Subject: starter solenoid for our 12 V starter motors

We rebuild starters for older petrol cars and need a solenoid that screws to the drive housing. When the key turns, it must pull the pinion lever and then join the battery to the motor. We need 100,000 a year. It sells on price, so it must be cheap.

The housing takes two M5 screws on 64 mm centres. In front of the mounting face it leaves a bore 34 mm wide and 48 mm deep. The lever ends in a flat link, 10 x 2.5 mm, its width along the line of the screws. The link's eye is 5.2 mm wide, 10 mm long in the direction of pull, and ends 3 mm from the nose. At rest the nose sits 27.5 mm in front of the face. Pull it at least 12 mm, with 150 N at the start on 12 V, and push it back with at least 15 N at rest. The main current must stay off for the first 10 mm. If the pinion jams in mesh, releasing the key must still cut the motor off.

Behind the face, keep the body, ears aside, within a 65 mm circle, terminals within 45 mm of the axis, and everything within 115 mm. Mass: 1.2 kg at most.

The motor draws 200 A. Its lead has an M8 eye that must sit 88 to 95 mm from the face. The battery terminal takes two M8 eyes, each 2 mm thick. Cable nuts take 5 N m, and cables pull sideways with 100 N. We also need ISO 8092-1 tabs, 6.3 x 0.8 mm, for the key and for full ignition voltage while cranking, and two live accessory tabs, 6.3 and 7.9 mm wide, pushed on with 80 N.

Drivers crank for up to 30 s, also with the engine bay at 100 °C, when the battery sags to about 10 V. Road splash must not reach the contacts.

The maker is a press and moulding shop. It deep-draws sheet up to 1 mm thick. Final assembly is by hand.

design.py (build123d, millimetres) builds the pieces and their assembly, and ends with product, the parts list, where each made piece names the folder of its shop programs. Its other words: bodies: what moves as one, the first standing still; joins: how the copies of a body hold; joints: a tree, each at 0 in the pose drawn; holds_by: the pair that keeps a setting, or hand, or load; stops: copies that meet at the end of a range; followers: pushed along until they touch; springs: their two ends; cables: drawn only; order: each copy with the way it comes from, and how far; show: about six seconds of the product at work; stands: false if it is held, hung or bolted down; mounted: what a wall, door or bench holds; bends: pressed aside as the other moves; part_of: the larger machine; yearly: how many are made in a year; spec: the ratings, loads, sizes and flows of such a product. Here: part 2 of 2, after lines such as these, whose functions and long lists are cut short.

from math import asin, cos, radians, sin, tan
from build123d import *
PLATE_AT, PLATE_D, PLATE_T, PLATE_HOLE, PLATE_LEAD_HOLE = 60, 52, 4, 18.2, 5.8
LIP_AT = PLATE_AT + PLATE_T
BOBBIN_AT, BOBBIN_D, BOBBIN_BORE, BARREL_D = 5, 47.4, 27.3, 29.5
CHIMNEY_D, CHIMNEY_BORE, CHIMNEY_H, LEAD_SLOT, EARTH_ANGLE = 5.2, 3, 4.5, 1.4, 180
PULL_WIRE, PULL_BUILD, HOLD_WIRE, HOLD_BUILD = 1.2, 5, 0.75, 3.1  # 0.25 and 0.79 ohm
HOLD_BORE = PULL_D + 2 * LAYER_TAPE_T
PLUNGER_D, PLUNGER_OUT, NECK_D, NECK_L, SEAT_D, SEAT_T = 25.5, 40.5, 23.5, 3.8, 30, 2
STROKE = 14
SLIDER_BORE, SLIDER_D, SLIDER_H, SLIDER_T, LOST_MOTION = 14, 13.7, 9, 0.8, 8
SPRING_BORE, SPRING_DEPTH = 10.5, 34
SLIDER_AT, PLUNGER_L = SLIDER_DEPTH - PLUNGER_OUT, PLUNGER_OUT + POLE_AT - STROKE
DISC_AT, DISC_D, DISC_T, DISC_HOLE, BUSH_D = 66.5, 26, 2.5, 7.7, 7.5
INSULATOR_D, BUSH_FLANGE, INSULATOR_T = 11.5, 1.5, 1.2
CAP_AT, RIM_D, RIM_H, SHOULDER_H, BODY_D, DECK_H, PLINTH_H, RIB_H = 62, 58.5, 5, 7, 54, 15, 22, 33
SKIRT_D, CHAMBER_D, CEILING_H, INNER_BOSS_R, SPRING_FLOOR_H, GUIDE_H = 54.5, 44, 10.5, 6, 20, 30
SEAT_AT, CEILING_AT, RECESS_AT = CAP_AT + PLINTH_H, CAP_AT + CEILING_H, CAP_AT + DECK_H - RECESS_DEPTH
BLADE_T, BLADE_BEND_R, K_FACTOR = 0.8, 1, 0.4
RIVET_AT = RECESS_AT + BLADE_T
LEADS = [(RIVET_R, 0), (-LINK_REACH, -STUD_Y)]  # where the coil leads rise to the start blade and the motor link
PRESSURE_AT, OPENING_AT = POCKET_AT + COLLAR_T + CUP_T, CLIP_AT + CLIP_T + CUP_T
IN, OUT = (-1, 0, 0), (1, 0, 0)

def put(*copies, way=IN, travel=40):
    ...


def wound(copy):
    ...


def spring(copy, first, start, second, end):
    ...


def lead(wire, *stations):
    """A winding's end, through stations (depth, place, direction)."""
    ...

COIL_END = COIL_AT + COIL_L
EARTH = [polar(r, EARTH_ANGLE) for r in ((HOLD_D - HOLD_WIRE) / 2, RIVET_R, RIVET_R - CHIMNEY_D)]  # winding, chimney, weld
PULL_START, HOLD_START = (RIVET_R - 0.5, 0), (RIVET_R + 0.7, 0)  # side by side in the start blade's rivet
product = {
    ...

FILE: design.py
    "stops": [
        {"joint": "pull", "at": STROKE, "between": ["Plunger-1", "Pole-1"]},
        {"joint": "lost motion", "at": 0, "between": ["Slider-1", "Clevis pin-1"]},
        {"joint": "lost motion", "at": LOST_MOTION, "between": ["Slider-1", "Plunger-1"]},
        {"joint": "switch", "at": 0, "between": ["Spindle-1", "Pole-1"]},
        {"joint": "overtravel", "at": 0, "between": ["Insulating washer-1", "Clip-1"]},
    ],
    "followers": [
        {"joint": "switch", "between": ["Spindle-1", "Plunger-1"], "toward": -1},
        {"joint": "overtravel", "between": ["Contact disc-1", "Stud-1"], "toward": 1},  # it lands on both studs alike
    ],
    "bends": [["Bypass leaf-1", "Contact disc-1"]],
    "springs": [
        spring("Return spring-1", "frame", 0, "plunger", -PLUNGER_OUT),
        spring("Lost-motion spring-1", "slider", SLIDER_AT + SLIDER_T, "plunger", SPRING_DEPTH - PLUNGER_OUT),
        spring("Pressure spring-1", "spindle", PRESSURE_AT, "contact", DISC_AT - BUSH_FLANGE),
        spring("Opening spring-1", "spindle", OPENING_AT, "frame", CAP_AT + SPRING_FLOOR_H),
    ],
    "cables": [
        # Both windings start at the start blade; the pull-in ends on the motor link, the hold-in on the end plate (earth).
        lead(PULL_WIRE, (COIL_END, (BARREL_D / 2 + 1, 0), (-1, -1, 0)), (PLATE_AT + 1, PULL_START, IN), (RIVET_AT, PULL_START, IN)),
        lead(HOLD_WIRE, (COIL_END, (HOLD_BORE / 2 + 0.2, 0), IN), (RIVET_AT, HOLD_START, IN)),
        lead(PULL_WIRE, (COIL_END, LEADS[1], IN), (SEAT_AT + BLADE_T, LEADS[1], IN)),
        # The earth lead is welded to the end plate's outer face before the cap goes on; it only ends there
        lead(HOLD_WIRE, (COIL_END, EARTH[0], (-1, -1, 0)), (PLATE_AT, EARTH[1], IN), (PLATE_AT + CHIMNEY_H, EARTH[1], IN),
             (LIP_AT + HOLD_WIRE / 2, EARTH[2], (1, -2, 0))),
    ],
    "order": [
        {"group": "case", "steps": [{"put": ["Flange-1"]}, put("Can-1")]},
        {"group": "coil", "steps": [
            {"put": ["Bobbin-1"]}, wound("Pull-in winding-1"), wound("Layer tape-1"), wound("Hold-in winding-1"), wound("Coil tape-1"),
            put("Lead sleeve-1", "Lead sleeve-2")]},
        {"put": ["End plate-1"]},
        put("Pole-1", way=OUT),
        put("Guide tube-1", way=OUT),
        put("@coil", way=OUT, travel=70),
        put("Yoke-1", way=OUT, travel=70),
        put("Packing spring-1", way=OUT),
        put("@case", way=OUT, travel=70),
        {"group": "contact", "steps": [
            {"put": ["Spindle-1"]}, put("Spring cup-1"), put("Pressure spring-1"), put("Bush-1"), put("Contact disc-1"),
            put("Insulating washer-1"), put("Clip-1", way=(0, 1, 0), travel=20)]},
        put("@contact"),
        put("Spring cup-2"),
        put("Opening spring-1"),
        *[{"group": f"stud {n}", "steps": [{"put": [f"Stud-{n}"]}, put(f"Stud O-ring-{n}")]} for n in (1, 2)],  # over a fitting sleeve
        {"group": "cap", "steps": [
            {"put": ["Cap-1"]}, put("Small blade-1", "Small blade-2"), put("Bypass leaf-1", way=OUT), put("Rivet-1", "Rivet-2"),
            put("@stud 1", way=OUT), put("@stud 2", way=OUT), put("Wide blade-1", "Motor link-1"), put("Narrow blade-1"),
            put("Inner lock washer-1", "Inner lock washer-2"), put("Nut-1", "Nut-2"), put("Cap O-ring-1", way=OUT)]},
        put("@cap"),  # the leads are left 30 too long, threaded in plain sight, and cut off once they are soldered
        put("Screw seal-1", "Screw seal-2"),
        put("Cap screw-1", "Cap screw-2"),
        put("Solder-1", "Solder-2", "Solder-3"),  # melted in place
        {"group": "plunger", "steps": [
            {"put": ["Plunger-1"]}, put("Lost-motion spring-1", way=OUT), put("Slider-1", way=OUT), put("Clevis pin-1", way=(0, 0, 1)),
            put("Spring seat-1", way=OUT), put("Return spring-1", travel=80)]},
        put("@plunger", way=OUT),
        put("Outer lock washer-1", "Outer lock washer-2"),
        put("Nut-3", "Nut-4"),
        # The outer nuts and mounting screws are only run on for shipping; they clamp the cables and the starter's housing.
        *[put(f"Mounting screw-{n}", f"Screw lock washer-{n}", f"Plain washer-{n}", way=OUT) for n in (1, 2)],
    ],
    "show": [
        {"move": {"pull": STROKE}, "seconds": 1}, {"move": {"pull": STROKE}, "seconds": 1}, {"move": {"pull": 0}, "seconds": 1},
        {"move": {"pull": STROKE}, "seconds": 1}, {"move": {"pull": STROKE}, "seconds": 1}, {"move": {"pull": 0}, "seconds": 1},
    ],

    "spec": {
        "volts": 12, "size": [148, 78, 70], "grams": 1050,
        "mates": [["Stud-1", "M8"], ["Stud-2", "M8"], ["Flange-1", "holes 64"]],
        "loads": [
            {"joint": "pull", "newtons": 750},  # the magnet's greatest pull: seated, with both windings on
            {"on": "Stud-1", "newtons": 100, "way": [0, 0, -1]},  # a battery cable's pull
            *[{"on": f"{blade} blade-1", "newtons": 80, "way": [0, 0, -1]} for blade in ("Wide", "Narrow")]],  # pushing a receptacle on
    },
}
